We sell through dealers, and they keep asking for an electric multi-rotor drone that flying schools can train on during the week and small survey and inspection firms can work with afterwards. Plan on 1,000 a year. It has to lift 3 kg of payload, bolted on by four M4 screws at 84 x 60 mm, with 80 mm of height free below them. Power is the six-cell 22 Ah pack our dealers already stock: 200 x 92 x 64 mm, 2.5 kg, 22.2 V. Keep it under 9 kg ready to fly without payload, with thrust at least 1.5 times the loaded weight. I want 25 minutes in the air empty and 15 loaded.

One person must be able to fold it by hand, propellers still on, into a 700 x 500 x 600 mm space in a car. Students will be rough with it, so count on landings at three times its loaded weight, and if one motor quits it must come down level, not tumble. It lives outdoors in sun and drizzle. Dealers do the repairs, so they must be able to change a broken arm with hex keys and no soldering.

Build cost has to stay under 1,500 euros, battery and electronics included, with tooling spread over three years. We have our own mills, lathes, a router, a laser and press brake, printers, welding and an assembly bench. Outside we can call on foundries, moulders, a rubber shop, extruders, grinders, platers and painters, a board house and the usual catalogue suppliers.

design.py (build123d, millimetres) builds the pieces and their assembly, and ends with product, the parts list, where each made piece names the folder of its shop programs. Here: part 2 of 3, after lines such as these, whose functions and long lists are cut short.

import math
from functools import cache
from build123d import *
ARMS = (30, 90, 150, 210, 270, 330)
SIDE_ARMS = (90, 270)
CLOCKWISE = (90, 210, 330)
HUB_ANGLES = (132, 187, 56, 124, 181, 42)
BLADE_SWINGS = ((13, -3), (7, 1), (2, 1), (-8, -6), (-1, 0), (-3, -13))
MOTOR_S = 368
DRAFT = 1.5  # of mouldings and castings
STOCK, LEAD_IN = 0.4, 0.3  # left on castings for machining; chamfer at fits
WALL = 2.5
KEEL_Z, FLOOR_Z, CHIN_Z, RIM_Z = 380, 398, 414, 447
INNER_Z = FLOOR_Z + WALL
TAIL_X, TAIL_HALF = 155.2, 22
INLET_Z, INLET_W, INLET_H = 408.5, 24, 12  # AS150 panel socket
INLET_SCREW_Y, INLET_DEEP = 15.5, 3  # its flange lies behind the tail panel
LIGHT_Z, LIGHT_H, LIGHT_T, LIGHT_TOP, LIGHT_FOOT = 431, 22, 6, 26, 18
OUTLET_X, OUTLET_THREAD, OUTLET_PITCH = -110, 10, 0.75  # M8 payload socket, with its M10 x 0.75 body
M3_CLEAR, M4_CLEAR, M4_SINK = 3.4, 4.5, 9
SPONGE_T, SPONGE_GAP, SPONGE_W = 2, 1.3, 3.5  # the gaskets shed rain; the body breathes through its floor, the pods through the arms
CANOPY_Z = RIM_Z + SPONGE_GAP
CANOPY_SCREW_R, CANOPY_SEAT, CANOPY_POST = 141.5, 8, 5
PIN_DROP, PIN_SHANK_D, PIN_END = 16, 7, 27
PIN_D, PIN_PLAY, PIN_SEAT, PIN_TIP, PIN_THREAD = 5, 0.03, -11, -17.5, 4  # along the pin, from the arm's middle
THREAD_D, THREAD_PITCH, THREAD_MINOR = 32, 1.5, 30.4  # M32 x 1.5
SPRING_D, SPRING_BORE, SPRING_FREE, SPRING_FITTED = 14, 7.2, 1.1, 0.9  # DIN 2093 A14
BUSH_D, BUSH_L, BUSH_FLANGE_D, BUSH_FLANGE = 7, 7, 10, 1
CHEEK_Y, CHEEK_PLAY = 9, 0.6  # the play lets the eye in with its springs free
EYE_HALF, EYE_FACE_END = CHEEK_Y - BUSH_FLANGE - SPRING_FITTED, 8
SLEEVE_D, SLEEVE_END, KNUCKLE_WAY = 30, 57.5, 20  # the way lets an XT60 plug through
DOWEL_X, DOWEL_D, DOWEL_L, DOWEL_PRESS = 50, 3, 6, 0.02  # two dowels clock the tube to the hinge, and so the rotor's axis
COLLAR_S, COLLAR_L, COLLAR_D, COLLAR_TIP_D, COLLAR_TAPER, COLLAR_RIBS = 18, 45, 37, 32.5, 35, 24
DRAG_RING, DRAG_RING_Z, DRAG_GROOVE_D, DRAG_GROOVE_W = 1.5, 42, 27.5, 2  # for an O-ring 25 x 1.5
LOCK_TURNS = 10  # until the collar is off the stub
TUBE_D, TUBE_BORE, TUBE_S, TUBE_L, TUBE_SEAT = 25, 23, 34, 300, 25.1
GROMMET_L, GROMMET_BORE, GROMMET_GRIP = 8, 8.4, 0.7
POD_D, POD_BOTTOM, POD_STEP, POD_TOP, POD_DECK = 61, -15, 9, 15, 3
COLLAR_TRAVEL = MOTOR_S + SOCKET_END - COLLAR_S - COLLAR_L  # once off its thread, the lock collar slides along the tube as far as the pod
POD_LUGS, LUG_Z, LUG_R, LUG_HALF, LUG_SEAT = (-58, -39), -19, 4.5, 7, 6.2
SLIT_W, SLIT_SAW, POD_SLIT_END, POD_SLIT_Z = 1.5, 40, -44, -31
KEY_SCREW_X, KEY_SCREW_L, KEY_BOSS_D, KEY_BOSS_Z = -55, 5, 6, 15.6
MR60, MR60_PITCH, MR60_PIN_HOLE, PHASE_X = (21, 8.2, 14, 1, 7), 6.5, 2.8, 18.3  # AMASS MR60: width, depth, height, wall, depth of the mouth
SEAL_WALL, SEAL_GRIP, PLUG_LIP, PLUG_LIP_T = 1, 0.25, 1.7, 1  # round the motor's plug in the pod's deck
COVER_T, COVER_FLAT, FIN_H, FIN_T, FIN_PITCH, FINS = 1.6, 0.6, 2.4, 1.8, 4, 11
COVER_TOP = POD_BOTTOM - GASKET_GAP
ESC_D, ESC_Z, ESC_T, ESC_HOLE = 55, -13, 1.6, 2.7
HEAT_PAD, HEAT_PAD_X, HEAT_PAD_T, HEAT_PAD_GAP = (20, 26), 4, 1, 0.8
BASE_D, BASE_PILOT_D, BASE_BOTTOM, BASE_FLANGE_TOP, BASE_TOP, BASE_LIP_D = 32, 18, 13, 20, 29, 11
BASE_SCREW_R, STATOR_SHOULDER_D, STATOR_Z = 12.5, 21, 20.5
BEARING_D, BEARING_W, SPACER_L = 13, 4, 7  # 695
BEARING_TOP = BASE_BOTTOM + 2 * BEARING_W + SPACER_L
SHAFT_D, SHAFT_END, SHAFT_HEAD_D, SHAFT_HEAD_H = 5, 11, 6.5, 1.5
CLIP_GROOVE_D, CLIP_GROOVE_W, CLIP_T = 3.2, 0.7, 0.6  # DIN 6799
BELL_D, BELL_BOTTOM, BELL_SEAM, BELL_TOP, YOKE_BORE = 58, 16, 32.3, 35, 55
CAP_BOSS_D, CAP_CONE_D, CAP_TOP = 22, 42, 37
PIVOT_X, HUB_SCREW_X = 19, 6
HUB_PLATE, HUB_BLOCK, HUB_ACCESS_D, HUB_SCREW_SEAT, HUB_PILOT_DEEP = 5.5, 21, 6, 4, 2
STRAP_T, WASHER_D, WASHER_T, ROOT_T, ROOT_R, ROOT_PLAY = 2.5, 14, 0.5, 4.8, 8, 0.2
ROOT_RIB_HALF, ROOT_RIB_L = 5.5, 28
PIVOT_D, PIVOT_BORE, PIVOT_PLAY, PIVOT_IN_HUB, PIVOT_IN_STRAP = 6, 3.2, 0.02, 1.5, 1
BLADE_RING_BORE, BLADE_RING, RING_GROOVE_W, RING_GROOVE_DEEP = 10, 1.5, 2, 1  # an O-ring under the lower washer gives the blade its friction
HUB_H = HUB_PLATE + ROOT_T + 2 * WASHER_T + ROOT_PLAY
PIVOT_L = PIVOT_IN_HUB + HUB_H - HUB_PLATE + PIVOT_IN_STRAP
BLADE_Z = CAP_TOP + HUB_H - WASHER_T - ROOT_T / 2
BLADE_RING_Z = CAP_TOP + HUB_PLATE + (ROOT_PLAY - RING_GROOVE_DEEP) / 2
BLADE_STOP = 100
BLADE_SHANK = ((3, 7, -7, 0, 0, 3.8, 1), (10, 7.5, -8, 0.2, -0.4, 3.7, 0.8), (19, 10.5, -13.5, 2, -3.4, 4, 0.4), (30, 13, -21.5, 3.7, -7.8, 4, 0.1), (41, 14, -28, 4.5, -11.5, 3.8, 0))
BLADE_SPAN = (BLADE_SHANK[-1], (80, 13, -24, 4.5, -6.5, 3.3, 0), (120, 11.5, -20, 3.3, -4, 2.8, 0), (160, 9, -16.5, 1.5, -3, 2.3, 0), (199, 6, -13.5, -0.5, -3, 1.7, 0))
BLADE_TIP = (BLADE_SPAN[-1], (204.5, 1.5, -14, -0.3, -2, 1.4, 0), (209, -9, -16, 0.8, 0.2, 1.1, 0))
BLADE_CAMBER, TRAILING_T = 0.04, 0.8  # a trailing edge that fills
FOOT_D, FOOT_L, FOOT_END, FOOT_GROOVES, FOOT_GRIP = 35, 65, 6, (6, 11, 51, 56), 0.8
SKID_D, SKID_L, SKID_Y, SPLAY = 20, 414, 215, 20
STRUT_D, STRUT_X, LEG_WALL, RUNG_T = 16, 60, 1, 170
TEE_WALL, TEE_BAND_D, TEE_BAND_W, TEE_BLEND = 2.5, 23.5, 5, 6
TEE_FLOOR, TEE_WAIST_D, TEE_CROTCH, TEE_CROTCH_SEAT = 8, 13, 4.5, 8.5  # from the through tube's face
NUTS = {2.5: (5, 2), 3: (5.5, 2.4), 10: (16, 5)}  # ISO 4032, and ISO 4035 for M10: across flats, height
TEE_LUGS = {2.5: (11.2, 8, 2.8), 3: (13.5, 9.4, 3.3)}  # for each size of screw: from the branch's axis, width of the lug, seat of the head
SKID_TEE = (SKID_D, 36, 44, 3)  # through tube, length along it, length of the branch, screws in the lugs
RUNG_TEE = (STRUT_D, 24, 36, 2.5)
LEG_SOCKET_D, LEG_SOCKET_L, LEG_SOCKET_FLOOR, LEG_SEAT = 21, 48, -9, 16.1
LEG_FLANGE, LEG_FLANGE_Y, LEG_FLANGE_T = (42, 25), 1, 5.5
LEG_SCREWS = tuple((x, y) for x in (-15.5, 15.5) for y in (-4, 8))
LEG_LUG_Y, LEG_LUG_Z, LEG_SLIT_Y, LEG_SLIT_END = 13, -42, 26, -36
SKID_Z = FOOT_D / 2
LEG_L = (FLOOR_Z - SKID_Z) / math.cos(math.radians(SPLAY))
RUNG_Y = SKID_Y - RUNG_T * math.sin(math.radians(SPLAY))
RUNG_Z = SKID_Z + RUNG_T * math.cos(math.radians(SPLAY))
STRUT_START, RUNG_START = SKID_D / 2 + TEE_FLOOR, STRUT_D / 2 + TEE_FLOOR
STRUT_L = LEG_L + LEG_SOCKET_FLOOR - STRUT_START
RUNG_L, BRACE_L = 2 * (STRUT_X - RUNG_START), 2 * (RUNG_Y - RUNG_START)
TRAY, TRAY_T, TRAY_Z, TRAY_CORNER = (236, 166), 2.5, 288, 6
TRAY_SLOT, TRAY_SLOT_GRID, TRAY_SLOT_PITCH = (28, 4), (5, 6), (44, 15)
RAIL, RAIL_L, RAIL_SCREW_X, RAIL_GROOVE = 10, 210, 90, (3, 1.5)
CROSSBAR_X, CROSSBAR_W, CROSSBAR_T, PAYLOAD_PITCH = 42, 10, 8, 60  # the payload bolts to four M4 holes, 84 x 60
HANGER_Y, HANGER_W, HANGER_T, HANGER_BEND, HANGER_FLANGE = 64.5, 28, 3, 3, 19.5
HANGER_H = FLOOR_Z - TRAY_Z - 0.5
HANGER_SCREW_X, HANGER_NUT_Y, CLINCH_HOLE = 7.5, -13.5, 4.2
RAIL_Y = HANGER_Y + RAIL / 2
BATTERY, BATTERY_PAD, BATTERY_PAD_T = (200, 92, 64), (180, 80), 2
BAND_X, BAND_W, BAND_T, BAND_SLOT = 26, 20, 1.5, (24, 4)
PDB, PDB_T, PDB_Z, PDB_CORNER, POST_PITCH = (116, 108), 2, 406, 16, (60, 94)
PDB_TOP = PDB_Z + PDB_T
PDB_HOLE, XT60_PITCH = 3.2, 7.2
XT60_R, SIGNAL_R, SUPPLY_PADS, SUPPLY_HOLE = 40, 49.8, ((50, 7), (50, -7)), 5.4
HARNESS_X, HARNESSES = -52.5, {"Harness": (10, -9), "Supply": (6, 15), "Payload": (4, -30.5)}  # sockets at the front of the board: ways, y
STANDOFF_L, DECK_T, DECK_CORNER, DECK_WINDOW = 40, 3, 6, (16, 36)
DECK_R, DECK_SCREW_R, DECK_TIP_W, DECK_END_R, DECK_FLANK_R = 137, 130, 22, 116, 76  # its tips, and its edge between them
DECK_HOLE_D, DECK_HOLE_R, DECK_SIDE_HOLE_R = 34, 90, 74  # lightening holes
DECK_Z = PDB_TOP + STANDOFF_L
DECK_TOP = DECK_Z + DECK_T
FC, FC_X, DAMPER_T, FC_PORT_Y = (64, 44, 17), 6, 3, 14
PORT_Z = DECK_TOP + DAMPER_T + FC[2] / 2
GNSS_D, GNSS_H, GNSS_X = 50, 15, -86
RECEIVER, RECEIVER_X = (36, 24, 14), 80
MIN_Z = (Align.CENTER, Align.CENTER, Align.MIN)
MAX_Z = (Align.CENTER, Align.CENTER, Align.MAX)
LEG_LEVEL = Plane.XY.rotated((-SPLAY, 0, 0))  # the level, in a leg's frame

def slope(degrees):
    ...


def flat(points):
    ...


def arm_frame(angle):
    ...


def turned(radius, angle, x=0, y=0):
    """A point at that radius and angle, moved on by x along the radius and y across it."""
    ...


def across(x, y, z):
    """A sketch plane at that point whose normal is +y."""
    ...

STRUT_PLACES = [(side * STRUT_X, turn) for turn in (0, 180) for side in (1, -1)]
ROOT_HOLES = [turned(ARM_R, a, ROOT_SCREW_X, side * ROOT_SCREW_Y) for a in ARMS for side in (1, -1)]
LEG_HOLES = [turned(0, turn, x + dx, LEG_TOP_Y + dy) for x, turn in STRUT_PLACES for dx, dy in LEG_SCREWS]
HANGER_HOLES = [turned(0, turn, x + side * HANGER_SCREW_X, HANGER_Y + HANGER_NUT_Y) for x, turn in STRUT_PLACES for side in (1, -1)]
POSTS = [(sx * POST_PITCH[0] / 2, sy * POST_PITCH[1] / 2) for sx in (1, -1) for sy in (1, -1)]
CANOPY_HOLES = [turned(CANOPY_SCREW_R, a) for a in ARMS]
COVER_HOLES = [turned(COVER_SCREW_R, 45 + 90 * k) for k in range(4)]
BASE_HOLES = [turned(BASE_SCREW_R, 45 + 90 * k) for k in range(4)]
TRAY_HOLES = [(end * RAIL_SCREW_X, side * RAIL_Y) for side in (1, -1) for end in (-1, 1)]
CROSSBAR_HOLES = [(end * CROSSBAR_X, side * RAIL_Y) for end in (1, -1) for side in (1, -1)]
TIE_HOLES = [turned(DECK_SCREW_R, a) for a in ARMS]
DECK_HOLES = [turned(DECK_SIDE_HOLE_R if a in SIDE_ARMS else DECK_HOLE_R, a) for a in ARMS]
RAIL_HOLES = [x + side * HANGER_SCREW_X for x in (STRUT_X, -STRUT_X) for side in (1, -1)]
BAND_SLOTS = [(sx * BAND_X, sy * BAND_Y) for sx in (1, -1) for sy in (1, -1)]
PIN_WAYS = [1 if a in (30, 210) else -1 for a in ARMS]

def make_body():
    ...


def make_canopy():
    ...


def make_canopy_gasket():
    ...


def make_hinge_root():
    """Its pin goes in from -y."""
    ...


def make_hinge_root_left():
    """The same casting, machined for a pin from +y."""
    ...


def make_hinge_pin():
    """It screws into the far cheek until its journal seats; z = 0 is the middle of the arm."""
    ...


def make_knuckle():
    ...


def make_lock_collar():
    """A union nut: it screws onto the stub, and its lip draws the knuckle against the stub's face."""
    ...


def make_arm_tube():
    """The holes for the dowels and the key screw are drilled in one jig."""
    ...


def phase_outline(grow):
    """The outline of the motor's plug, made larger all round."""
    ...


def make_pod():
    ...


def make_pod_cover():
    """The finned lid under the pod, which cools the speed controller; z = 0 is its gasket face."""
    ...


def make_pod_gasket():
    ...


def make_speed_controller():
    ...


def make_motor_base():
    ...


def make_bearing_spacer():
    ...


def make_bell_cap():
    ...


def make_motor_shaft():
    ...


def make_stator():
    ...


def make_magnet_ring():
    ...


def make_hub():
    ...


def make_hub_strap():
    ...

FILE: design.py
def make_pivot_sleeve():
    with BuildPart() as sleeve:
        Cylinder((PIVOT_D - PIVOT_PLAY) / 2, PIVOT_L, align=MIN_Z)
        chamfer(sleeve.edges().filter_by(GeomType.CIRCLE), LEAD_IN)
        Hole(PIVOT_BORE / 2)
    return sleeve.part


def camber_point(row, u):
    """The point of a blade section's middle line at the share u of its chord."""
    x, lead, trail, lead_z, trail_z, _, full = row
    return Vector(x, lead + (trail - lead) * u, lead_z + (trail_z - lead_z) * u + 4 * BLADE_CAMBER * (1 - full) * (lead - trail) * u * (1 - u))


def blade_section(row):
    thick, full = row[5:]

    def half(u):
        foil = 1.3 * math.sqrt(u) * (1 - u) * (thick - TRAILING_T) + TRAILING_T / 2 * min(1, 4 * math.sqrt(u))
        bar = (thick - TRAILING_T) / 2 * math.sqrt(1 - (2 * u - 1) ** 4) + TRAILING_T / 2 * min(1, 4 * math.sqrt(u))
        return Vector(0, 0, foil + (bar - foil) * full)
    shares = (1, 0.92, 0.78, 0.6, 0.42, 0.26, 0.12, 0.03)
    points = [*(camber_point(row, u) + half(u) for u in shares), camber_point(row, 0), *(camber_point(row, u) - half(u) for u in shares[::-1])]
    return Face(Wire([Edge.make_spline(points, parameters=list(range(len(points)))), Edge.make_line(points[-1], points[0])]))


@cache
def make_blade_ccw():
    with BuildPart() as blade:
        Cylinder(ROOT_R, ROOT_T)
        for rows in (BLADE_SHANK, BLADE_SPAN, BLADE_TIP):
            loft([blade_section(row) for row in rows])
        # a wedge runs from the eye along the shank
        with BuildSketch(Plane.XY.offset(0.5)):
            Polygon((0, -ROOT_RIB_HALF - 1), (ROOT_RIB_L, -1.5), (ROOT_RIB_L, 1.5), (0, ROOT_RIB_HALF + 1), align=None)
        extrude(amount=ROOT_T / 2 - 0.5, taper=25)
        Hole(PIVOT_D / 2 + 0.05)
    return blade.part


def make_blade_cw():
    with BuildPart() as blade:
        add(make_blade_ccw())
        mirror(about=Plane.XZ, mode=Mode.REPLACE)
    return blade.part


# ---------------------------------------------------------------- landing gear and tray

def tee_screws(tee):
    """A tee's screws, one in the crotch and one in each lug: x, y, the head's distance from the slit, size."""
    through, _, branch, size = tee
    x, width, seat = TEE_LUGS[size]
    return [(0, through / 2 + TEE_CROTCH, TEE_CROTCH_SEAT, 3), *((side * x, branch - width / 2 - 1.3, seat, size) for side in (1, -1))]


def tee_core(tee):
    """The branch's socket with its shoulder, and the slit that runs from its mouth into the through bore."""
    through, length, branch, _ = tee
    with BuildPart() as core:
        with Locations(across(0, through / 2 + TEE_FLOOR, 0)):
            Cylinder(STRUT_D / 2, branch, align=MIN_Z)
            Cone(TEE_WAIST_D / 2 - 0.3, TEE_WAIST_D / 2, through / 2 + TEE_FLOOR, align=MAX_Z)
        Box(length + 10, 2 * branch, SLIT_W, align=(Align.CENTER, Align.MIN, Align.CENTER))
    return core.part


def slit_tee(tee):
    """The through tube lies along x, the branch along y. The pockets take nuts on one side and screw heads on the other."""
    through, length, branch, size = tee
    (_, crotch_y, _, _), (lug_x, lug_y, lug_seat, _), _ = tee_screws(tee)
    r = STRUT_D / 2 + TEE_WALL - 0.1
    with BuildPart() as part:
        Cylinder(through / 2 + TEE_WALL, length, rotation=(0, 90, 0))
        with BuildSketch():
            band = [(r, branch - TEE_BAND_W), (TEE_BAND_D / 2, branch - TEE_BAND_W + 1), (TEE_BAND_D / 2, branch)] if tee is RUNG_TEE else [(r, branch)]
            Polygon((0, 0), (r, 0), *band, (0, branch), align=None)
        revolve(axis=Axis.Y)
        if tee is SKID_TEE:
            fillet(part.edges().filter_by(GeomType.BSPLINE), TEE_BLEND)
        with BuildSketch():
            with Locations((0, lug_y)):
                SlotCenterToCenter(2 * lug_x, TEE_LUGS[size][1])
        extrude(amount=lug_seat + NUTS[size][1] - 0.4, both=True, taper=2)
        with BuildSketch():
            with Locations((0, crotch_y)):
                Circle(5)
        extrude(amount=TEE_CROTCH_SEAT + 2.2, both=True, taper=2)
        Cylinder(through / 2, length, rotation=(0, 90, 0), mode=Mode.SUBTRACT)
        add(tee_core(tee), mode=Mode.SUBTRACT)
        for x, y, seat, d in tee_screws(tee):
            for side in (Plane.XY, Plane.XY.rotated((0, 180, 0))):
                with BuildSketch(side.offset(seat)):
                    with Locations((x, y)):
                        RegularPolygon(NUTS[d][0] / 2 + 0.1, 6, major_radius=False, rotation=90 * bool(x))
                extrude(amount=8, taper=-1, mode=Mode.SUBTRACT)
            with Locations((x, y)):
                Hole(d / 2 + 0.1)
    return part.part


def make_skid_tee():
    return slit_tee(SKID_TEE)


def make_rung_tee():
    return slit_tee(RUNG_TEE)


@cache
def leg_socket_form():
    with BuildPart() as socket:
        with Locations((0, 0, -LEG_SOCKET_L)):
            Cylinder(LEG_SOCKET_D / 2, LEG_SOCKET_L + 6, align=MIN_Z)
        with BuildSketch(LEG_LEVEL * Plane.YZ):
            with Locations((LEG_FLANGE_Y, -LEG_FLANGE_T - 0.2)):
                Rectangle(LEG_FLANGE[1], 2 * LEG_FLANGE_T, align=(Align.CENTER, Align.MIN))
        extrude(amount=LEG_FLANGE[0] / 2, both=True, taper=1.2)
        split(bisect_by=LEG_LEVEL, keep=Keep.BOTTOM)
        with BuildSketch(Plane.YZ):
            with Locations((LEG_LUG_Y - 4, LEG_LUG_Z)):
                SlotCenterToCenter(8, 2 * LUG_R)
        extrude(amount=LUG_HALF - 0.4, both=True, taper=2)
    return socket.part


@cache
def leg_socket_cores(reach=1):
    """The cored bore from below, and the relief from above that meets it."""
    floor, length = LEG_SOCKET_FLOOR - STOCK, LEG_SOCKET_L + LEG_SOCKET_FLOOR - STOCK + reach
    with BuildPart() as lower:
        with Locations((0, 0, floor)):
            Cone(6.7 + length * slope(DRAFT), 6.7, length, align=MAX_Z)
    with BuildPart() as upper:
        with Locations((0, 0, floor)):
            Cone(6, 6 + 16 * slope(3), 16, align=MIN_Z)
    return lower.part, upper.part


@cache
def leg_socket_casting():
    with BuildPart() as socket:
        add(leg_socket_form())
        add(leg_socket_cores(), mode=Mode.SUBTRACT)
    return socket.part


def make_leg_socket():
    with BuildPart() as socket:
        add(leg_socket_casting())
        with Locations(Plane((0, 0, -LEG_SOCKET_L), z_dir=(0, 0, -1))):
            CounterSinkHole(LEG_SEAT / 2, LEG_SEAT / 2 + 0.5, LEG_SOCKET_L + LEG_SOCKET_FLOOR, 90)
        with Locations(LEG_LEVEL), Locations(*LEG_SCREWS):
            Hole(1.5, LEG_FLANGE_T + 2)
        with Locations(Plane.YZ), Locations((LEG_LUG_Y, LEG_LUG_Z)):
            Cylinder(1.5, 4 * LUG_HALF, mode=Mode.SUBTRACT)
            Cylinder(M3_CLEAR / 2, 2 * LUG_HALF, align=MIN_Z, mode=Mode.SUBTRACT)
            with Locations((0, 0, LUG_SEAT)):
                Cylinder(3, LUG_HALF, align=MIN_Z, mode=Mode.SUBTRACT)
        with BuildSketch(Plane.YZ):
            with Locations((LEG_SLIT_Y, LEG_SLIT_END - SLIT_SAW / 2)):
                SlotCenterToCenter(SLIT_SAW, SLIT_SAW, rotation=90)
        extrude(amount=SLIT_W / 2, both=True, mode=Mode.SUBTRACT)
    return socket.part


def leg_tube(diameter, length):
    with BuildPart() as tube:
        Cylinder(diameter / 2, length, align=MIN_Z)
        Hole(diameter / 2 - LEG_WALL)
    return tube.part


def make_strut():
    return leg_tube(STRUT_D, STRUT_L)


def make_skid():
    return leg_tube(SKID_D, SKID_L)


def make_rung():
    return leg_tube(STRUT_D, RUNG_L)


def make_brace():
    return leg_tube(STRUT_D, BRACE_L)


@cache
def foot_form():
    r = FOOT_D / 2
    with BuildPart() as foot:
        with BuildSketch(Plane.XZ) as profile:
            Polygon((0, 0), (r, 0), (r, FOOT_L - 2), (r - 9, FOOT_L), (0, FOOT_L), align=None)
            fillet(profile.vertices().group_by(Axis.X)[-1], 2.5)
            with Locations(*[(r + 0.2, z) for z in FOOT_GROOVES]):
                Circle(1.1, mode=Mode.SUBTRACT)
        revolve(axis=Axis.Z)
    return foot.part


def make_foot():
    with BuildPart() as foot:
        add(foot_form())
        with Locations(Plane.XY.reverse()):
            CounterSinkHole((SKID_D - FOOT_GRIP) / 2, SKID_D / 2 + 0.8, FOOT_L - FOOT_END, 90)
    return foot.part


def make_hanger():
    """An angle: its flange lies under z = 0 and points to -y, its web hangs inside y = 0."""
    with BuildPart() as hanger:
        with BuildSketch(Plane.YZ) as section:
            Polygon((0, 0), (-HANGER_FLANGE, 0), (-HANGER_FLANGE, -HANGER_T), (-HANGER_T, -HANGER_T), (-HANGER_T, -HANGER_H), (0, -HANGER_H), align=None)
            fillet(section.vertices().sort_by_distance((-HANGER_T, -HANGER_T))[0], HANGER_BEND)
            fillet(section.vertices().sort_by_distance((0, 0))[0], HANGER_BEND + HANGER_T)
        extrude(amount=HANGER_W / 2, both=True)
        with Locations((0, HANGER_NUT_Y)), GridLocations(2 * HANGER_SCREW_X, 0, 2, 1):
            Hole(CLINCH_HOLE / 2, 2 * HANGER_T)
        with Locations(across(0, 0, TRAY_Z + RAIL / 2 - FLOOR_Z)), GridLocations(2 * HANGER_SCREW_X, 0, 2, 1):
            Hole(M3_CLEAR / 2, 2 * HANGER_T)
    return hanger.part


@cache
def rail_section():
    """An extrusion with a groove in its top and in its outer side."""
    with BuildSketch() as section:
        Rectangle(RAIL, RAIL)
        with PolarLocations(RAIL / 2, 2, 0, 180):
            Rectangle(2 * RAIL_GROOVE[1], RAIL_GROOVE[0], mode=Mode.SUBTRACT)
    return section.sketch


def make_tray_rail():
    with BuildPart() as rail:
        extrude(Plane.YZ * rail_section(), RAIL_L / 2, both=True)
        with Locations(*[(end * x, 0) for end in (1, -1) for x in (RAIL_SCREW_X, CROSSBAR_X)]):
            Hole(1.5)
        with Locations(*[across(x, 0, 0) for x in RAIL_HOLES]):
            Hole(1.5)
    return rail.part


def make_crossbar():
    with BuildPart() as bar:
        Box(CROSSBAR_W, 2 * RAIL_Y + RAIL, CROSSBAR_T, align=MAX_Z)
        with GridLocations(0, 2 * RAIL_Y, 1, 2):
            Hole(M3_CLEAR / 2)
        with GridLocations(0, PAYLOAD_PITCH, 1, 2):
            Hole(2)
    return bar.part


def make_tray():
    with BuildPart() as tray:
        with BuildSketch():
            RectangleRounded(*TRAY, TRAY_CORNER)
            with GridLocations(*TRAY_SLOT_PITCH, *TRAY_SLOT_GRID):
                SlotOverall(*TRAY_SLOT, mode=Mode.SUBTRACT)
            with Locations(*BAND_SLOTS):
                SlotOverall(*BAND_SLOT, mode=Mode.SUBTRACT)
        extrude(amount=-TRAY_T)
        with Locations(*TRAY_HOLES, *CROSSBAR_HOLES):
            Hole(M3_CLEAR / 2)
    return tray.part


def pad(length, width, thick, corner=3):
    with BuildPart() as sheet:
        with BuildSketch():
            RectangleRounded(length, width, corner)
        extrude(amount=thick)
    return sheet.part


def make_battery_pad():
    return pad(*BATTERY_PAD, BATTERY_PAD_T)


def make_damping_pad():
    return pad(FC[0] - 4, FC[1] - 4, DAMPER_T)


def make_deck():
    """The top plate of the airframe: it ties the six hinge roots together, and carries the avionics."""
    corners = []
    for angle in ARMS:
        gap = angle + 180 / len(ARMS)
        corners += [turned(DECK_R, angle, y=-DECK_TIP_W / 2), turned(DECK_R, angle, y=DECK_TIP_W / 2), turned(DECK_FLANK_R if gap % 180 else DECK_END_R, gap)]
    with BuildPart() as deck:
        with BuildSketch() as plan:
            Polygon(*corners, align=None)
            fillet(plan.vertices(), DECK_CORNER)
            with Locations((HARNESS_X, 0)):
                RectangleRounded(*DECK_WINDOW, 4, mode=Mode.SUBTRACT)
            with Locations(*DECK_HOLES):
                Circle(DECK_HOLE_D / 2, mode=Mode.SUBTRACT)
        extrude(amount=DECK_T)
        with Locations(*POSTS):
            Hole(M3_CLEAR / 2)
        with Locations(*[(x, y, DECK_T) for x, y in TIE_HOLES]):
            CounterSinkHole(M4_CLEAR / 2, M4_SINK / 2, counter_sink_angle=90)
    return deck.part


def make_distribution_board():
    with BuildPart() as board:
        add(pad(*PDB, PDB_T, PDB_CORNER))
        with Locations(*POSTS):
            Hole(PDB_HOLE / 2)
        with Locations(*SUPPLY_PADS):
            Hole(SUPPLY_HOLE / 2)
        with PolarLocations(XT60_R, len(ARMS), ARMS[0]), GridLocations(0, XT60_PITCH, 1, 2):
            Hole(2.25)
    return board.part


# ---------------------------------------------------------------- bought parts

def ring(outside, bore, height):
    with BuildPart() as part:
        Cylinder(outside / 2, height, align=MIN_Z)
        Hole(bore / 2)
    return part.part


def screw(d, length, head_d, head_h, key, button, flange=None):
    with BuildPart() as part:
        Cylinder(d / 2, length, align=MAX_Z)
        Cylinder(head_d / 2, head_h, align=MIN_Z)
        fillet(part.edges().sort_by(Axis.Z)[-1], head_h * (0.85 if button else 0.1))
        if flange:
            Cylinder(flange[0] / 2, flange[1], align=MIN_Z)
        with BuildSketch(Plane.XY.offset(head_h)):
            RegularPolygon(key / 2, 6, major_radius=False)
        extrude(amount=-0.6 * head_h, mode=Mode.SUBTRACT)
    return part.part


def make_tie_screw():
    """ISO 10642 M4 x 10."""
    with BuildPart() as part:
        Cylinder(2, 10, align=MAX_Z)
        Cone(2, 4.48, 2.48, align=MAX_Z)
        with BuildSketch():
            RegularPolygon(1.25, 6, major_radius=False)
        extrude(amount=-1.5, mode=Mode.SUBTRACT)
    return part.part


def cap_screw(d, length):
    """ISO 4762."""
    return screw(d, length, *{2.5: (4.5, 2.5, 2), 3: (5.5, 3, 2.5)}[d], False)


def button_screw(d, length):
    """ISO 7380."""
    return screw(d, length, *{2.5: (4.7, 1.4, 1.5), 3: (5.7, 1.65, 2), 4: (7.6, 2.2, 2.5)}[d], True)


def make_set_screw():
    with BuildPart() as part:
        Cylinder(1.5, KEY_SCREW_L, align=MAX_Z)
        with BuildSketch():
            RegularPolygon(0.75, 6, major_radius=False)
        extrude(amount=-1.5, mode=Mode.SUBTRACT)
    return part.part


def hexagon_nut(d):
    with BuildPart() as nut:
        with BuildSketch():
            RegularPolygon(NUTS[d][0] / 2, 6, major_radius=False)
        extrude(amount=NUTS[d][1])
        Hole(d / 2)
    return nut.part


def make_clinch_nut():
    with BuildPart() as nut:
        Cylinder(3.15, 1.5, align=MIN_Z)
        Cylinder(CLINCH_HOLE / 2, 0.9, align=MAX_Z)
        Hole(1.5)
    return nut.part


def make_insert():
    with BuildPart() as insert:
        Cylinder(2, 5, align=MAX_Z)
        Hole(1.5)
    return insert.part


def make_standoff():
    with BuildPart() as standoff:
        with BuildSketch():
            RegularPolygon(2.75, 6, major_radius=False)
        extrude(amount=STANDOFF_L)
        Cylinder(1.5, 6, align=MAX_Z)
        with Locations((0, 0, STANDOFF_L)):
            Hole(1.5, 8)
    return standoff.part


def make_dowel():
    with BuildPart() as pin:
        Cylinder(DOWEL_D / 2, DOWEL_L, align=MIN_Z)
        chamfer(pin.edges().filter_by(GeomType.CIRCLE), LEAD_IN)
    return pin.part


def make_hinge_bush():
    """It slides in the eye, and holds its spring under its flange."""
    with BuildPart() as bush:
        Cylinder(BUSH_FLANGE_D / 2, BUSH_FLANGE, align=MIN_Z)
        Cylinder(BUSH_D / 2 - 0.01, BUSH_L - BUSH_FLANGE, align=MAX_Z)
        Hole(PIN_D / 2 + 0.01)
    return bush.part


def make_hinge_spring():
    """At its free height."""
    inner, outer, thick = SPRING_BORE / 2, SPRING_D / 2, 0.8
    with BuildPart() as spring:
        with BuildSketch(Plane.XZ):
            Polygon((inner, SPRING_FREE - thick), (outer, 0), (outer, thick), (inner, SPRING_FREE), align=None)
        revolve(axis=Axis.Z)
    return spring.part


def o_ring(bore, cord):
    with BuildPart() as part:
        Torus((bore + cord) / 2, cord / 2)
    return part.part


def make_grommet():
    with BuildPart() as grommet:
        add(ring(TUBE_BORE + GROMMET_GRIP, GROMMET_BORE, GROMMET_L))
        chamfer(grommet.edges().filter_by(GeomType.CIRCLE), 1)
    return grommet.part


def make_lead_seal():
    with BuildPart() as seal:
        extrude(phase_outline(SEAL_WALL + SEAL_GRIP / 2), PLUG_LIP_T - POD_DECK)
        extrude(phase_outline(-SEAL_GRIP / 2), -POD_DECK, mode=Mode.SUBTRACT)
    return seal.part


def make_clip():
    with BuildPart() as clip:
        add(ring(7, CLIP_GROOVE_D, CLIP_T))
        with BuildSketch():
            Polygon((0, -1.35), (4, -1.9), (4, 1.9), (0, 1.35), align=None)
        extrude(amount=CLIP_T, mode=Mode.SUBTRACT)
    return clip.part


def make_battery():
    with BuildPart() as battery:
        Box(*BATTERY, align=MIN_Z)
        fillet(battery.edges(), 4)
    return battery.part


def make_battery_strap():
    low, high = -TRAY_T, BATTERY_PAD_T + BATTERY[2]
    with BuildPart() as band:
        with BuildSketch(Plane.YZ):
            for grow, mode in ((BAND_T, Mode.ADD), (0, Mode.SUBTRACT)):
                with Locations((0, (low + high) / 2)):
                    RectangleRounded(BATTERY[1] + 2 * grow, high - low + 2 * grow, 1 + grow, mode=mode)
            with Locations((0, high + 1.5 * BAND_T)):
                Rectangle(BATTERY[1] - 20, BAND_T)
        extrude(amount=BAND_W / 2, both=True)
    return band.part


def plug_socket(width, depth, height, wall, mouth):
    """A socket that stands on z = 0. One corner of its mouth is cut off as the key."""
    with BuildPart() as socket:
        Box(depth, width, height, align=MIN_Z)
        extrude(Pos(0, 0, height) * plug_outline(width - 2 * wall, depth - 2 * wall), mouth, dir=(0, 0, -1), mode=Mode.SUBTRACT)
    return socket.part


def plug_outline(width, depth):
    x, y, key = depth / 2, width / 2, depth / 4
    return flat([(-x, -y), (x, -y), (x, y - key), (x - key, y), (-x, y)])


def plug(width, depth, height, wall, mouth):
    """Its plug: the nose lies below z = 0."""
    with BuildPart() as part:
        Box(depth, width, height, align=MIN_Z)
        extrude(plug_outline(width - 2 * wall + PLUG_GRIP, depth - 2 * wall + PLUG_GRIP), mouth, dir=(0, 0, -1))
    return part.part


def gh(ways):
    """JST GH, 1.25 pitch."""
    return (1.25 * ways + 3.5, 5.4, 0, 0.5, 4)


def xh(ways):
    """JST XH, 2.5 pitch."""
    return (2.5 * ways + 2.4, 5.8, 7, 0.8, 5)


def plug_for(socket, grip):
    return plug(*socket[:2], grip, *socket[3:])


# Sockets: width, depth, height, wall, depth of the mouth; then the height of each plug's grip
XT60, XT60_GRIP = (16, 8.2, 15, 1, 7), 8  # AMASS XT60
XH_GRIP, PORT_GRIP, PLUG_GRIP = 2.5, 4, 0.04
INLET, INLET_GRIP, INLET_FLANGE = (INLET_W, INLET_H, 24, 1, 12), 24, (36, 14, 5)
# The flight controller's ports all differ in size, so no plug fits another's: ways, place
PORTS = {"outputs": (10, Pos(-FC[0] / 2, -9) * Rot(0, -90, 0)), "supply": (6, Pos(-FC[0] / 2, 11) * Rot(0, -90, 0)), "satellite": (8, Pos(-18, FC[1] / 2) * Rot(0, 0, 90) * Rot(0, 90, 0)),
         "receiver": (5, Pos(FC[0] / 2, -FC_PORT_Y) * Rot(0, 90, 0)), "light": (4, Pos(FC[0] / 2, FC_PORT_Y) * Rot(0, 90, 0))}

def make_power_socket():
    """Its face is flush with the tail panel, at z = 0."""
    width, depth, length, wall, mouth = INLET
    with BuildPart() as socket:
        with BuildSketch():
            RectangleRounded(depth, width, 2)
        extrude(amount=-length)
        with BuildSketch(Plane.XY.offset(-INLET_DEEP)):
            RectangleRounded(INLET_FLANGE[1], INLET_FLANGE[0], 3)
        extrude(amount=-INLET_FLANGE[2])
        extrude(plug_outline(width - 2 * wall, depth - 2 * wall), mouth, dir=(0, 0, -1), mode=Mode.SUBTRACT)
        with GridLocations(0, 2 * INLET_SCREW_Y, 1, 2):
            Hole(1.5)
    return socket.part


def make_phase_plug():
    """Its cap lies in the step of the pod's slot, under the motor's flange; z = 0 is the pod's top."""
    width, depth, height, wall, mouth = MR60
    grip = POD_TOP - ESC_Z - ESC_T - height
    with BuildPart() as part:
        extrude(phase_outline(PLUG_LIP), -PLUG_LIP_T)
        extrude(phase_outline(0), -grip)
        extrude(Pos(0, 0, -grip) * plug_outline(width - 2 * wall + PLUG_GRIP, depth - 2 * wall + PLUG_GRIP), mouth, dir=(0, 0, -1))
    return part.part


def make_payload_outlet():
    """It goes through the keel from inside; z = 0 is the underside of its flange."""
    with BuildPart() as outlet:
        with BuildSketch():
            RegularPolygon(6.5, 6, major_radius=False)
        extrude(amount=3)
        Cylinder(4, 8, align=MIN_Z)
        Cylinder(OUTLET_THREAD / 2, 10, align=MAX_Z)
        with Locations((0, 0, -10)):
            Cylinder(4, 7, align=MIN_Z, mode=Mode.SUBTRACT)
            Cylinder(2.6, 7, align=MIN_Z)
    return outlet.part


def make_status_light():
    with BuildPart() as light:
        with BuildSketch(Plane.YZ) as face:
            Polygon((-LIGHT_FOOT / 2, -LIGHT_H / 2), (LIGHT_FOOT / 2, -LIGHT_H / 2), (LIGHT_TOP / 2, LIGHT_H / 2), (-LIGHT_TOP / 2, LIGHT_H / 2), align=None)
            fillet(face.vertices(), 3)
        extrude(amount=LIGHT_T)
        fillet(light.edges().group_by(Axis.X)[-1], 1)
    return light.part


def make_flight_controller():
    with BuildPart() as unit:
        add(pad(*FC))
        for ways, place in PORTS.values():
            width, depth, _, wall, mouth = gh(ways)
            extrude(Pos(0, 0, FC[2] / 2) * place * plug_outline(width - 2 * wall, depth - 2 * wall), -mouth, mode=Mode.SUBTRACT)
    return unit.part


def make_satellite_unit():
    with BuildPart() as unit:
        Cylinder(GNSS_D / 2, GNSS_H, align=MIN_Z)
        fillet(unit.edges().sort_by(Axis.Z)[-1], 2)
    return unit.part


if __name__ == "__main__":
    FLIP = Rot(180, 0, 0)
    arms = [arm_frame(a) for a in ARMS]
    pods = [arm * Pos(MOTOR_S, 0, 0) for arm in arms]
    rotors = [pod * Rot(0, 0, hub - a) for pod, hub, a in zip(pods, HUB_ANGLES, ARMS)]
    pivots = [rotor * Rot(0, 0, turn) * Pos(PIVOT_X, 0, 0) for rotor in rotors for turn in (0, 180)]
    swings = [swing for pair in BLADE_SWINGS for swing in pair]
    blades = [pivot * Pos(0, 0, BLADE_Z) * Rot(0, 0, swing) for pivot, swing in zip(pivots, swings)]
    clockwise = [ARMS[k // 2] in CLOCKWISE for k in range(len(blades))]
    legs = [Rot(0, 0, turn) * Pos(0, SKID_Y, SKID_Z) * Rot(SPLAY, 0, 0) for turn in (0, 180)]
    struts = [leg * Pos(side * STRUT_X, 0, 0) for leg in legs for side in (1, -1)]
    sockets = [strut * Pos(0, 0, LEG_L) for strut in struts]
    feet = [leg * Rot(0, side * 90, 0) * Pos(0, 0, SKID_L / 2 + FOOT_END - FOOT_L) for leg in legs for side in (1, -1)]
    skid_tees = [strut * Plane((0, 0, 0), x_dir=(-1, 0, 0), z_dir=(0, 1, 0)).location for strut in struts]
    rung_tees = [leg * Plane((side * STRUT_X, 0, RUNG_T), x_dir=(0, 0, -side), z_dir=(0, 1, 0)).location for leg in legs for side in (1, -1)]
    rung_tees += [Rot(0, 0, turn) * Pos(0, RUNG_Y, RUNG_Z) * Rot(0, 0, 180) for turn in (0, 180)]
    tees = [(place, SKID_TEE) for place in skid_tees] + [(place, RUNG_TEE) for place in rung_tees]
    hangers = [Rot(0, 0, turn) * Pos(x, HANGER_Y, FLOOR_Z) for x, turn in STRUT_PLACES]
    tail = Pos(TAIL_X, 0, INLET_Z) * Rot(0, 90, 0)
    fc_place = Pos(FC_X, 0, DECK_TOP + DAMPER_T)
    on_board = [Rot(0, 0, a) * Pos(0, 0, PDB_TOP) for a in ARMS]
    eye_sides = [arm * Pos(0, 0, -PIN_DROP) * Rot(-side * 90, 0, 0) for arm in arms for side in (1, -1)]
    ports = {name: Pos(FC_X, 0, PORT_Z) * place for name, (_, place) in PORTS.items()}
    headers = {name: Pos(HARNESS_X, y, PDB_TOP) for name, (_, y) in HARNESSES.items()}

    def at(place, x=0, y=0, z=0):
        return [round(v, 3) for v in (place * Pos(x, y, z)).position]

    def way(place, x=0, y=0, z=0):
        return [round(v, 5) for v in ((place * Pos(x, y, z)).position - place.position).normalized()]

    def copies(piece, places):
        return [place * piece for place in places]

    def heads(place, tee):
        return [place * Pos(x, y, z) for x, y, z, _ in tee_screws(tee)]

    def nut_seats(place, tee):
        return [place * Rot(0, 180, 0) * Pos(x, y, z) * Rot(0, 0, 90 * bool(x)) for x, y, z, _ in tee_screws(tee)]

    def header(name):
        return headers[name] * plug_socket(*xh(HARNESSES[name][0]))

    def header_plug(name):
        socket = xh(HARNESSES[name][0])
        return headers[name] * Pos(0, 0, socket[2]) * plug_for(socket, XH_GRIP)

    def port_plug(name):
        return ports[name] * plug_for(gh(PORTS[name][0]), PORT_GRIP)

    XH2, PIVOT_SCREW_L = xh(2), HUB_H + STRAP_T
    m3x8, cap_m3x12, nut = button_screw(3, 8), cap_screw(3, 12), hexagon_nut(3)
    bearing_places = [pod * Pos(0, 0, z) for pod in pods for z in (BASE_BOTTOM, BEARING_TOP - BEARING_W)]

    assembly = Compound(children=[
        Pos(0, 0, 0) * make_body(),  # Centre body-1
        Pos(0, 0, CANOPY_Z) * make_canopy(),  # Canopy-1
        Pos(0, 0, CANOPY_Z - SPONGE_T) * make_canopy_gasket(),  # Canopy gasket-1
        *copies(m3x8, [Pos(x, y, CANOPY_Z + CANOPY_SEAT) for x, y in CANOPY_HOLES]),  # Canopy screw
        *copies(make_hinge_root(), [arm for arm, side in zip(arms, PIN_WAYS) if side < 0]),  # Hinge root
        *copies(make_hinge_root_left(), [arm for arm, side in zip(arms, PIN_WAYS) if side > 0]),  # Hinge root left
        *copies(button_screw(4, 10), [Pos(x, y, FLOOR_Z) * FLIP for x, y in ROOT_HOLES]),  # Root screw
        *copies(make_hinge_pin(), [arm * Pos(0, 0, -PIN_DROP) * Rot(-side * 90, 0, 0) for arm, side in zip(arms, PIN_WAYS)]),  # Hinge pin
        *copies(make_knuckle(), arms),  # Knuckle
        *copies(make_hinge_spring(), [place * Pos(0, 0, EYE_HALF) for place in eye_sides]),  # Hinge spring
        *copies(make_hinge_bush(), [place * Pos(0, 0, CHEEK_Y - BUSH_FLANGE) for place in eye_sides]),  # Hinge bush
        *copies(o_ring(TUBE_D, DRAG_RING), [arm * Pos(COLLAR_S + DRAG_RING_Z, 0, 0) * Rot(0, 90, 0) for arm in arms]),  # Collar O-ring
        *copies(make_lock_collar(), [arm * Pos(COLLAR_S, 0, 0) * Rot(0, 90, 0) for arm in arms]),  # Lock collar
        *copies(make_arm_tube(), [arm * Pos(TUBE_S, 0, 0) for arm in arms]),  # Arm tube
        *copies(make_dowel(), [arm * Pos(DOWEL_X, side * (SLEEVE_D / 2 - 0.2), 0) * Rot(side * 90, 0, 0) for arm in arms for side in (1, -1)]),  # Tube dowel
        *copies(make_grommet(), [arm * Pos(TUBE_S + TUBE_L, 0, 0) * Rot(0, -90, 0) for arm in arms]),  # Cable grommet
        *copies(make_pod(), pods),  # Pod
        *copies(cap_m3x12, [pod * across(x, LUG_SEAT, LUG_Z).location for pod in pods for x in POD_LUGS]),  # Pod clamp screw
        *copies(make_set_screw(), [pod * Pos(KEY_SCREW_X, 0, KEY_BOSS_Z) for pod in pods]),  # Pod key screw
        *copies(make_lead_seal(), [pod * Pos(PHASE_X, 0, POD_TOP - PLUG_LIP_T) for pod in pods]),  # Lead seal
        *copies(make_phase_plug(), [pod * Pos(PHASE_X, 0, POD_TOP) for pod in pods]),  # Phase plug
        *copies(plug_socket(*MR60), [pod * Pos(PHASE_X, 0, ESC_Z + ESC_T) for pod in pods]),  # Phase socket
        *copies(make_speed_controller(), [pod * Pos(0, 0, ESC_Z) for pod in pods]),  # Speed controller
        *copies(pad(*HEAT_PAD, HEAT_PAD_T, 2), [pod * Pos(HEAT_PAD_X, 0, ESC_Z - HEAT_PAD_GAP) for pod in pods]),  # Thermal pad
        *copies(make_pod_gasket(), [pod * Pos(0, 0, COVER_TOP) for pod in pods]),  # Pod gasket
        *copies(make_pod_cover(), [pod * Pos(0, 0, COVER_TOP) for pod in pods]),  # Pod cover
        *copies(button_screw(2.5, 12), [pod * Pos(x, y, COVER_TOP - COVER_T) * FLIP for pod in pods for x, y in COVER_HOLES]),  # Cover screw
        *copies(make_motor_base(), pods),  # Motor base
        *copies(m3x8, [pod * Pos(x, y, POD_TOP - POD_DECK) * FLIP for pod in pods for x, y in BASE_HOLES]),  # Motor screw
        *copies(make_stator(), [pod * Pos(0, 0, STATOR_Z) for pod in pods]),  # Stator
        *copies(ring(BEARING_D, 7.7, BEARING_W), bearing_places),  # Bearing outer ring
        *copies(ring(7.6, SHAFT_D, BEARING_W), bearing_places),  # Bearing inner ring
        *copies(make_bearing_spacer(), [pod * Pos(0, 0, BASE_BOTTOM + BEARING_W) for pod in pods]),  # Bearing spacer
        *copies(make_motor_shaft(), rotors),  # Motor shaft
        *copies(make_clip(), [rotor * Pos(0, 0, BASE_BOTTOM - CLIP_T) for rotor in rotors]),  # Shaft clip
        *copies(make_bell_cap(), rotors),  # Bell cap
        *copies(make_magnet_ring(), [rotor * Pos(0, 0, BELL_BOTTOM) for rotor in rotors]),  # Magnet ring
        *copies(make_hub(), [rotor * Pos(0, 0, CAP_TOP) for rotor in rotors]),  # Hub
        *copies(cap_screw(3, 10), [rotor * Pos(side * HUB_SCREW_X, 0, CAP_TOP + HUB_SCREW_SEAT) for rotor in rotors for side in (1, -1)]),  # Hub screw
        *copies(make_hub_strap(), [rotor * Pos(0, 0, CAP_TOP + HUB_H) for rotor in rotors]),  # Hub strap
        *copies(make_pivot_sleeve(), [pivot * Pos(0, 0, CAP_TOP + HUB_PLATE - PIVOT_IN_HUB) for pivot in pivots]),  # Pivot sleeve
        *copies(ring(WASHER_D, PIVOT_D + 0.2, WASHER_T), [pivot * Pos(0, 0, BLADE_Z + z) for pivot in pivots for z in (-ROOT_T / 2 - WASHER_T, ROOT_T / 2)]),  # Blade washer
        *copies(o_ring(BLADE_RING_BORE, BLADE_RING), [pivot * Pos(0, 0, BLADE_RING_Z) for pivot in pivots]),  # Blade O-ring
        *copies(screw(3, PIVOT_SCREW_L, 5.2, 1.65, 2, True, (6.9, 0.7)), [pivot * Pos(0, 0, CAP_TOP + HUB_H + STRAP_T) for pivot in pivots]),  # Pivot screw
        *copies(make_blade_ccw(), [place for place, cw in zip(blades, clockwise) if not cw]),  # Blade CCW
        *copies(make_blade_cw(), [place for place, cw in zip(blades, clockwise) if cw]),  # Blade CW
        *copies(make_leg_socket(), sockets),  # Leg socket
        *copies(m3x8, [Pos(x, y, INNER_Z) for x, y in LEG_HOLES]),  # Leg screw
        *copies(cap_m3x12, [socket * Pos(LUG_SEAT, LEG_LUG_Y, LEG_LUG_Z) * Rot(0, 90, 0) for socket in sockets]),  # Leg clamp screw
        *copies(make_strut(), [strut * Pos(0, 0, STRUT_START) for strut in struts]),  # Strut
        *copies(make_skid(), [leg * Pos(-SKID_L / 2, 0, 0) * Rot(0, 90, 0) for leg in legs]),  # Skid
        *copies(make_rung(), [leg * Pos(-RUNG_L / 2, 0, RUNG_T) * Rot(0, 90, 0) for leg in legs]),  # Rung
        across(0, -BRACE_L / 2, RUNG_Z).location * make_brace(),  # Brace-1
        *copies(make_foot(), feet),  # Foot
        *copies(make_skid_tee(), skid_tees),  # Skid tee
        *copies(make_rung_tee(), rung_tees),  # Rung tee
        *copies(cap_screw(3, 20), [head for place, tee in tees for head in heads(place, tee)[:1]]),  # Tee screw
        *copies(nut, [seat for place, tee in tees for seat in nut_seats(place, tee)[:1]]),  # Tee nut
        *copies(cap_screw(3, 10), [head for place in skid_tees for head in heads(place, SKID_TEE)[1:]]),  # Skid lug screw
        *copies(nut, [seat for place in skid_tees for seat in nut_seats(place, SKID_TEE)[1:]]),  # Skid lug nut
        *copies(cap_screw(2.5, 8), [head for place in rung_tees for head in heads(place, RUNG_TEE)[1:]]),  # Rung lug screw
        *copies(hexagon_nut(2.5), [seat for place in rung_tees for seat in nut_seats(place, RUNG_TEE)[1:]]),  # Rung lug nut
        *copies(make_hanger(), hangers),  # Hanger
        *copies(make_clinch_nut(), [Pos(x, y, FLOOR_Z - HANGER_T) * FLIP for x, y in HANGER_HOLES]),  # Clinch nut
        *copies(m3x8, [Pos(x, y, INNER_Z) for x, y in HANGER_HOLES]),  # Hanger screw
        *copies(make_tray_rail(), [Rot(0, 0, turn) * Pos(0, RAIL_Y, TRAY_Z + RAIL / 2) for turn in (0, 180)]),  # Tray rail
        *copies(m3x8, [Rot(0, 0, turn) * Pos(x, HANGER_Y - HANGER_T, TRAY_Z + RAIL / 2) * Rot(90, 0, 0) for turn in (0, 180) for x in RAIL_HOLES]),  # Rail screw
        Pos(0, 0, TRAY_Z) * make_tray(),  # Tray-1
        *copies(m3x8, [Pos(x, y, TRAY_Z - TRAY_T) * FLIP for x, y in TRAY_HOLES]),  # Tray screw
        *copies(make_crossbar(), [Pos(end * CROSSBAR_X, 0, TRAY_Z - TRAY_T) for end in (1, -1)]),  # Crossbar
        *copies(button_screw(3, 16), [Pos(x, y, TRAY_Z - TRAY_T - CROSSBAR_T) * FLIP for x, y in CROSSBAR_HOLES]),  # Crossbar screw
        Pos(0, 0, TRAY_Z) * make_battery_pad(),  # Battery pad-1
        Pos(0, 0, TRAY_Z + BATTERY_PAD_T) * make_battery(),  # Battery-1
        *copies(make_battery_strap(), [Pos(side * BAND_X, 0, TRAY_Z) for side in (1, -1)]),  # Battery strap
        tail * make_power_socket(),  # Power socket-1
        tail * plug_for(INLET, INLET_GRIP),  # Battery plug-1
        *copies(m3x8, [tail * Pos(0, side * INLET_SCREW_Y, 0) for side in (1, -1)]),  # Socket screw
        Pos(TAIL_X, 0, LIGHT_Z) * make_status_light(),  # Status light-1
        Pos(OUTLET_X, 0, KEEL_Z + WALL) * make_payload_outlet(),  # Payload outlet-1
        Pos(OUTLET_X, 0, KEEL_Z) * FLIP * hexagon_nut(OUTLET_THREAD),  # Outlet nut-1
        *copies(make_insert(), [Pos(x, y, PDB_Z) for x, y in POSTS]),  # Board insert
        Pos(0, 0, PDB_Z) * make_distribution_board(),  # Distribution board-1
        *copies(plug_socket(*XT60), [place * Pos(XT60_R, 0, 0) for place in on_board]),  # Arm socket
        *copies(plug_for(XT60, XT60_GRIP), [place * Pos(XT60_R, 0, XT60[2]) for place in on_board]),  # Arm plug
        *copies(plug_socket(*XH2), [place * Pos(SIGNAL_R, 0, 0) for place in on_board]),  # Signal socket
        *copies(plug_for(XH2, XH_GRIP), [place * Pos(SIGNAL_R, 0, XH2[2]) for place in on_board]),  # Signal plug
        header("Harness"),  # Harness socket-1
        header_plug("Harness"),  # Harness plug-1
        header("Supply"),  # Supply socket-1
        header_plug("Supply"),  # Supply plug-1
        header("Payload"),  # Payload socket-1
        header_plug("Payload"),  # Payload plug-1
        *copies(make_standoff(), [Pos(x, y, PDB_TOP) for x, y in POSTS]),  # Standoff
        Pos(0, 0, DECK_Z) * make_deck(),  # Deck-1
        *copies(m3x8, [Pos(x, y, DECK_TOP) for x, y in POSTS]),  # Deck screw
        *copies(make_tie_screw(), [Pos(x, y, DECK_TOP) for x, y in TIE_HOLES]),  # Tie screw
        Pos(FC_X, 0, DECK_TOP) * make_damping_pad(),  # Damping pad-1
        fc_place * make_flight_controller(),  # Flight controller-1
        port_plug("outputs"),  # Output plug-1
        port_plug("supply"),  # Module plug-1
        port_plug("satellite"),  # Satellite plug-1
        port_plug("receiver"),  # Receiver plug-1
        port_plug("light"),  # Light plug-1
        Pos(GNSS_X, 0, DECK_TOP) * make_satellite_unit(),  # Satellite unit-1
        Pos(RECEIVER_X, -FC_PORT_Y, DECK_TOP) * pad(*RECEIVER),  # Receiver-1
    ])

    def names(piece, k=0, count=1):
        """The k-th set of count copies of a piece."""
        return [f"{piece}-{k * count + n + 1}" for n in range(count)]

    def put(what, place=None, direction=(0, 0, 1), travel=30, **more):
        return {"put": what, "from": way(place or Location(), *direction), "travel": travel, **more}

    def group(name, steps):
        return {"group": name, "steps": steps}

    def made(folder, material, finish, **more):
        return {"folder": folder, "material": material, "finish": finish, **more}

    def bought(name, finish, material=None, grams=None, **more):
        return {"bought": name, "finish": finish, **({"material": material, "grams": grams} if material else {}), **more}

    def thread(male, d, pitch, start, end):
        return {"male": male, "d": d, "pitch": pitch, "from": list(start), "to": list(end)}

    def blade_name(k):
        """Blades are numbered by their hand."""
        return f"Blade {'CW' if clockwise[k] else 'CCW'}-{clockwise[:k + 1].count(clockwise[k])}"

    def root_name(k):
        return f"Hinge root{' left' if PIN_WAYS[k] > 0 else ''}-{PIN_WAYS[:k + 1].count(PIN_WAYS[k])}"

    DOWN, OUT, IN = (0, 0, -1), (1, 0, 0), (-1, 0, 0)
    FOLD, SIDE_FOLD = 100.4, 84.7  # the corner arms come to rest on the tray, the side arms on the skids
    NYLON, DIE_CAST, BAR = "PA6-GF30", "aluminium A380", "aluminium 6061-T6"
    BLACK, ANODISED, STEEL = "#121416", "black anodised", "stainless steel"
    MOTOR = "frameless outrunner motor 5008, 24 slots, 28 magnets, 335 rpm/V, 22.2 V 600 W"
    bodies, joins, joints, couples, stops, drives = {"frame": []}, [], [], [], [], []
    arm_steps, pod_steps, propeller_steps, folded = [], [], [], {}

    for k, (angle, arm, pod, rotor) in enumerate(zip(ARMS, arms, pods, rotors)):
        n = k + 1

        def own(piece, count=1):
            return names(piece, k, count)

        outer, inner, washers = own("Bearing outer ring", 2), own("Bearing inner ring", 2), own("Blade washer", 4)
        pair, root = [blade_name(2 * k), blade_name(2 * k + 1)], root_name(k)
        on_arm = ("Knuckle", "Arm tube", "Cable grommet", "Pod", "Pod key screw", "Lead seal", "Phase plug", "Phase socket", "Speed controller", "Thermal pad", "Pod gasket", "Pod cover",
                  "Motor base", "Stator", "Bearing spacer")
        on_rotor = ("Bell cap", "Magnet ring", "Motor shaft", "Shaft clip", "Hub", "Hub strap")
        bodies[f"arm {n}"] = [*(f"{piece}-{n}" for piece in on_arm),
                              *own("Hinge bush", 2), *own("Hinge spring", 2), *own("Tube dowel", 2), *own("Pod clamp screw", 2), *own("Cover screw", 4), *own("Motor screw", 4), *outer]
        bodies[f"collar {n}"] = own("Lock collar") + own("Collar O-ring")
        bodies[f"rotor {n}"] = [*(f"{piece}-{n}" for piece in on_rotor), *inner, *washers, *own("Blade O-ring", 2), *own("Hub screw", 2), *own("Pivot sleeve", 2), *own("Pivot screw", 2)]
        joins += [[f"{a}-{n}", f"{b}-{n}", how] for a, b, how in (
            ("Arm tube", "Knuckle", "glue"), ("Cable grommet", "Arm tube", "press"), ("Arm tube", "Pod", "clamp"), ("Stator", "Motor base", "glue"), ("Magnet ring", "Bell cap", "glue"),
            ("Motor shaft", "Bell cap", "press"), ("Shaft clip", "Motor shaft", "snap"), ("Lead seal", "Pod", "press"), ("Lead seal", "Phase plug", "press"),
            ("Phase socket", "Speed controller", "solder"))]
        joins += [[race, f"Motor shaft-{n}", "press"] for race in inner]
        joins += [[f"Thermal pad-{n}", f"Pod cover-{n}", "glue"]]  # it clings by its own tack
        joins += [[f"{kind} plug-{n}", f"{kind} socket-{n}", "press"] for kind in ("Arm", "Signal", "Phase")]  # pushed in by hand
        joins += [[dowel, f"Knuckle-{n}", "press"] for dowel in own("Tube dowel", 2)] + [[race, f"Motor base-{n}", "press"] for race in outer]
        joins += [[f"{socket}-{n}", "Distribution board-1", "solder"] for socket in ("Arm socket", "Signal socket")]

        # To stow an arm, its propeller is set across it and both blades are laid back along the tube.
        lie = (HUB_ANGLES[k] - angle) % 360
        side = 1 if lie < 180 else -1
        stowed = {f"rotor {n}": 180 - 90 * side - lie, f"blade {n}a": 90 * side - BLADE_SWINGS[k][0], f"blade {n}b": -90 * side - BLADE_SWINGS[k][1], f"lock {n}.turn": 360 * LOCK_TURNS}
        fold = SIDE_FOLD if angle in SIDE_ARMS else FOLD
        folded[n] = (stowed, fold)
        joints += [
            {"name": f"fold {n}", "type": "hinge", "on": "frame", "moves": f"arm {n}", "at": at(arm, z=-PIN_DROP), "axis": way(arm, y=1), "range": [0, fold], "after": stowed,
             "holds_by": [f"Lock collar-{n}", root]},
            {"name": f"lock {n}", "type": "turn-slide", "on": f"arm {n}", "moves": f"collar {n}", "at": at(arm, COLLAR_S), "axis": way(arm, x=1),
             "range": {"turn": [0, 360 * COLLAR_TRAVEL / THREAD_PITCH], "slide": [0, COLLAR_TRAVEL]}},
            {"name": f"rotor {n}", "type": "hinge", "on": f"arm {n}", "moves": f"rotor {n}", "at": at(pod, z=STATOR_Z), "axis": way(pod, z=1)}]
        couples.append({"follows": f"lock {n}.slide", "drive": f"lock {n}.turn", "ratio": THREAD_PITCH / 360, "between": [root, f"Lock collar-{n}"]})
        stops += [{"joint": f"lock {n}.slide", "at": 0, "between": [f"Lock collar-{n}", f"Knuckle-{n}"]},
                  {"joint": f"lock {n}.slide", "at": COLLAR_TRAVEL, "between": [f"Lock collar-{n}", f"Pod-{n}"]},
                  {"joint": f"fold {n}", "at": 0, "between": [f"Knuckle-{n}", root]},
                  {"joint": f"fold {n}", "at": fold, "between": [f"Pod cover-{n}", f"Skid-{SIDE_ARMS.index(angle) + 1}"] if angle in SIDE_ARMS else [f"Arm tube-{n}", "Tray-1"]}]
        # 335 rpm/V gives 0.0285 N m/A: 20 A for good and 34 A at peak, 5,600 rpm under load.
        # The propeller takes 0.41 N m at 3,900 rpm, in hover with the payload, and 0.69 N m for 30 N at 5,100 rpm.
        drives.append({"joint": f"rotor {n}", "by": [f"Stator-{n}", f"Magnet ring-{n}"], "rated": 0.55, "peak": 0.95, "speed": 33600, "brake": False})
        for j, letter in enumerate("ab"):
            swing, pivot = BLADE_SWINGS[k][j], pivots[2 * k + j]
            bodies[f"blade {n}{letter}"] = [pair[j]]
            joints.append({"name": f"blade {n}{letter}", "type": "hinge", "on": f"rotor {n}", "moves": f"blade {n}{letter}", "at": at(pivot, z=BLADE_Z), "axis": way(pivot, z=1),
                           "range": [-BLADE_STOP - swing, BLADE_STOP - swing], "holds_by": [washers[2 * j], pair[j]]})

        eye_steps = []
        for bush, spring, place in zip(own("Hinge bush", 2), own("Hinge spring", 2), eye_sides[2 * k:]):
            eye_steps += [group(bush.lower(), [{"put": [bush]}, put([spring], place, DOWN, 10)]), put([f"@{bush.lower()}"], place, travel=10)]
        arm_steps += [
            put([root], travel=60), put(own("Root screw", 2), direction=DOWN),
            group(f"arm {n}", [{"put": own("Knuckle")}, put(own("Arm tube"), arm, OUT), *(put([dowel], arm, (0, s, 0), 10) for dowel, s in zip(own("Tube dowel", 2), (1, -1))), *eye_steps]),
            put([f"@arm {n}"], arm, OUT, 50), put(own("Hinge pin"), arm, (0, PIN_WAYS[k], 0), PIN_END - PIN_TIP + 5),
            group(f"collar {n}", [{"put": own("Lock collar")}, put(own("Collar O-ring"), arm, OUT, 10)]), put([f"@collar {n}"], arm, OUT, TUBE_L + 30)]
        # A pod is built and run on the bench. Its lead, soldered to the bare board, goes plugs first through the tube, and the slit grommet closes round it.
        pod_steps += [
            group(f"pod {n}", [
                {"put": own("Pod")},
                group(f"motor {n}", [
                    {"put": own("Motor base")}, put([outer[1], inner[1]], pod, DOWN, 20),
                    put(own("Stator"), pod, travel=20), put(own("Phase plug"), pod, DOWN), put(own("Lead seal"), pod, DOWN),
                    group(f"bell {n}", [{"put": own("Bell cap")}, put(own("Motor shaft"), pod), put(own("Magnet ring"), pod, DOWN)]),
                    # The bonded bell is balanced to G2.5 with epoxy putty between its magnets
                    # The bell is pressed on while the base's bore is still open, so that a tube anvil backs the upper inner ring.
                    put([f"@bell {n}"], pod),
                    # A flat sleeve presses both rings of the lower bearing at once. The base stands on two pins that pass
                    # through the cap's screw holes, and a jack screw backs the shaft's head, so the balls carry neither fit.
                    put(own("Bearing spacer"), pod, DOWN, 20), put([outer[0], inner[0]], pod, DOWN, 20), put(own("Shaft clip"), rotor, IN, 5)]),
                put([f"@motor {n}"], pod), put(own("Motor screw", 4), pod, DOWN, 40),
                group(f"controller {n}", [{"put": own("Speed controller")}, put(own("Phase socket"), pod)]), put([f"@controller {n}"], pod, DOWN),
                group(f"cover {n}", [{"put": own("Pod cover")}, put(own("Thermal pad"), pod), put(own("Pod gasket"), pod)]),
                put([f"@cover {n}"], pod, DOWN), put(own("Cover screw", 4), pod, DOWN)]),
            put(own("Cable grommet"), arm, OUT, 15), put([f"@pod {n}"], pod, OUT, 50), put(own("Pod key screw"), pod, travel=10), put(own("Pod clamp screw", 2), pod, (0, 1, 0))]
        # The two blades of a propeller are paired within 2 g mm
        propeller_steps += [
            group(f"propeller {n}", [{"put": own("Hub")}, put(own("Pivot sleeve", 2) + own("Blade O-ring", 2), pod), put(washers[::2], pod), put(pair, pod), put(washers[1::2], pod),
                                     put(own("Hub strap"), pod), put(own("Pivot screw", 2), pod)]),
            put([f"@propeller {n}"], pod), put(own("Hub screw", 2), pod)]

    def pinch(k):
        place, tee = tees[k]
        kind, j = ("Skid", k) if tee is SKID_TEE else ("Rung", k - len(skid_tees))
        return [put(names("Tee nut", k) + names(f"{kind} lug nut", j, 2), place, DOWN, 15), put(names("Tee screw", k) + names(f"{kind} lug screw", j, 2), place)]

    tee_names = names("Skid tee", 0, len(skid_tees)) + names("Rung tee", 0, len(rung_tees))
    gripped = [(f"Skid-{k // 2 + 1}", f"Strut-{k + 1}") for k in range(4)] + [(f"Strut-{k + 1}", f"Rung-{k // 2 + 1}") for k in range(4)] + [(f"Rung-{k + 1}", "Brace-1") for k in range(2)]
    joins += [[tube, tee, "clamp"] for tee, tubes in zip(tee_names, gripped) for tube in tubes]
    joins += [[f"Strut-{n}", f"Leg socket-{n}", "clamp"] for n in (1, 2, 3, 4)] + [[f"Foot-{k + 1}", f"Skid-{k // 2 + 1}", "press"] for k in range(4)]
    joins += [[f"Clinch nut-{k + 1}", f"Hanger-{k // 2 + 1}", "press"] for k in range(8)]  # the sheet flows into the nut's undercut
    joins += [[insert, "Centre body-1", "press"] for insert in names("Board insert", 0, 4)]  # knurled and set hot
    port_plugs = dict(zip(PORTS, ("Output plug-1", "Module plug-1", "Satellite plug-1", "Receiver plug-1", "Light plug-1")))
    joins += [[port, "Flight controller-1", "press"] for port in port_plugs.values()]  # pushed in by hand and latched
    joins += [["Battery plug-1", "Power socket-1", "press"], *([f"{name} plug-1", f"{name} socket-1", "press"] for name in HARNESSES)]  # pushed in by hand
    joins += [[band, "Battery-1", "tie"] for band in names("Battery strap", 0, 2)]  # drawn tight and closed by hook and loop
    joins += [[f"{name} socket-1", "Distribution board-1", "solder"] for name in HARNESSES]
    # held by adhesive tape
    joins += [[f"{a}-1", f"{b}-1", "glue"] for a, b in (
        ("Canopy gasket", "Canopy"), ("Battery pad", "Tray"), ("Status light", "Centre body"), ("Damping pad", "Deck"), ("Flight controller", "Damping pad"),
        ("Satellite unit", "Deck"), ("Receiver", "Deck"))]

    ladder = [{"put": ["Brace-1"]}]
    for k, leg in enumerate(legs):
        ladder += [put(names("Rung tee", 4 + k), rung_tees[4 + k], (0, -1, 0)), put(names("Rung", k), leg, OUT, RUNG_L), *pinch(8 + k),
                   put(names("Rung tee", 2 * k), leg, OUT), put(names("Rung tee", 2 * k + 1), leg, IN)]
        ladder += [step for j in (2 * k, 2 * k + 1) for step in (put(names("Strut", j), leg, DOWN, STRUT_L), *pinch(4 + j))]
        ladder += [group(f"skid {k + 1}", [{"put": names("Skid", k)}, put(names("Skid tee", 2 * k), leg, OUT, SKID_L / 2), put(names("Skid tee", 2 * k + 1), leg, IN, SKID_L / 2),
                                           *(put(names("Foot", j), feet[j], travel=FOOT_L) for j in (2 * k, 2 * k + 1))]),
                   put([f"@skid {k + 1}"], leg, DOWN, 40), *pinch(2 * k), *pinch(2 * k + 1)]
    ladder += [step for k, socket in enumerate(sockets) for step in (put(names("Leg socket", k), socket, travel=50), put(names("Leg clamp screw", k), socket, OUT))]
    leg_steps = [group("landing gear", ladder), put(["@landing gear"], direction=DOWN, travel=40), put(names("Leg screw", 0, 16), travel=60)]

    tray_steps = [{"put": ["Tray-1"]}, put(["Battery pad-1"])]
    for k, side in enumerate((1, -1)):
        tray_steps += [
            group(f"tray side {k + 1}", [{"put": names("Tray rail", k)}, put(names("Hanger", k, 2), direction=(0, -side, 0)), put(names("Clinch nut", k, 4), direction=DOWN, travel=10),
                                         put(names("Rail screw", k, 4), direction=(0, -side, 0))]),
            put([f"@tray side {k + 1}"]), put(names("Tray screw", k, 2), direction=DOWN)]
    tray_steps += [put(names("Crossbar", 0, 2), direction=DOWN), put(names("Crossbar screw", 0, 4), direction=DOWN)]

    def plug_in(*which):
        return [put([port_plugs[name]], ports[name], travel=8) for name in which]
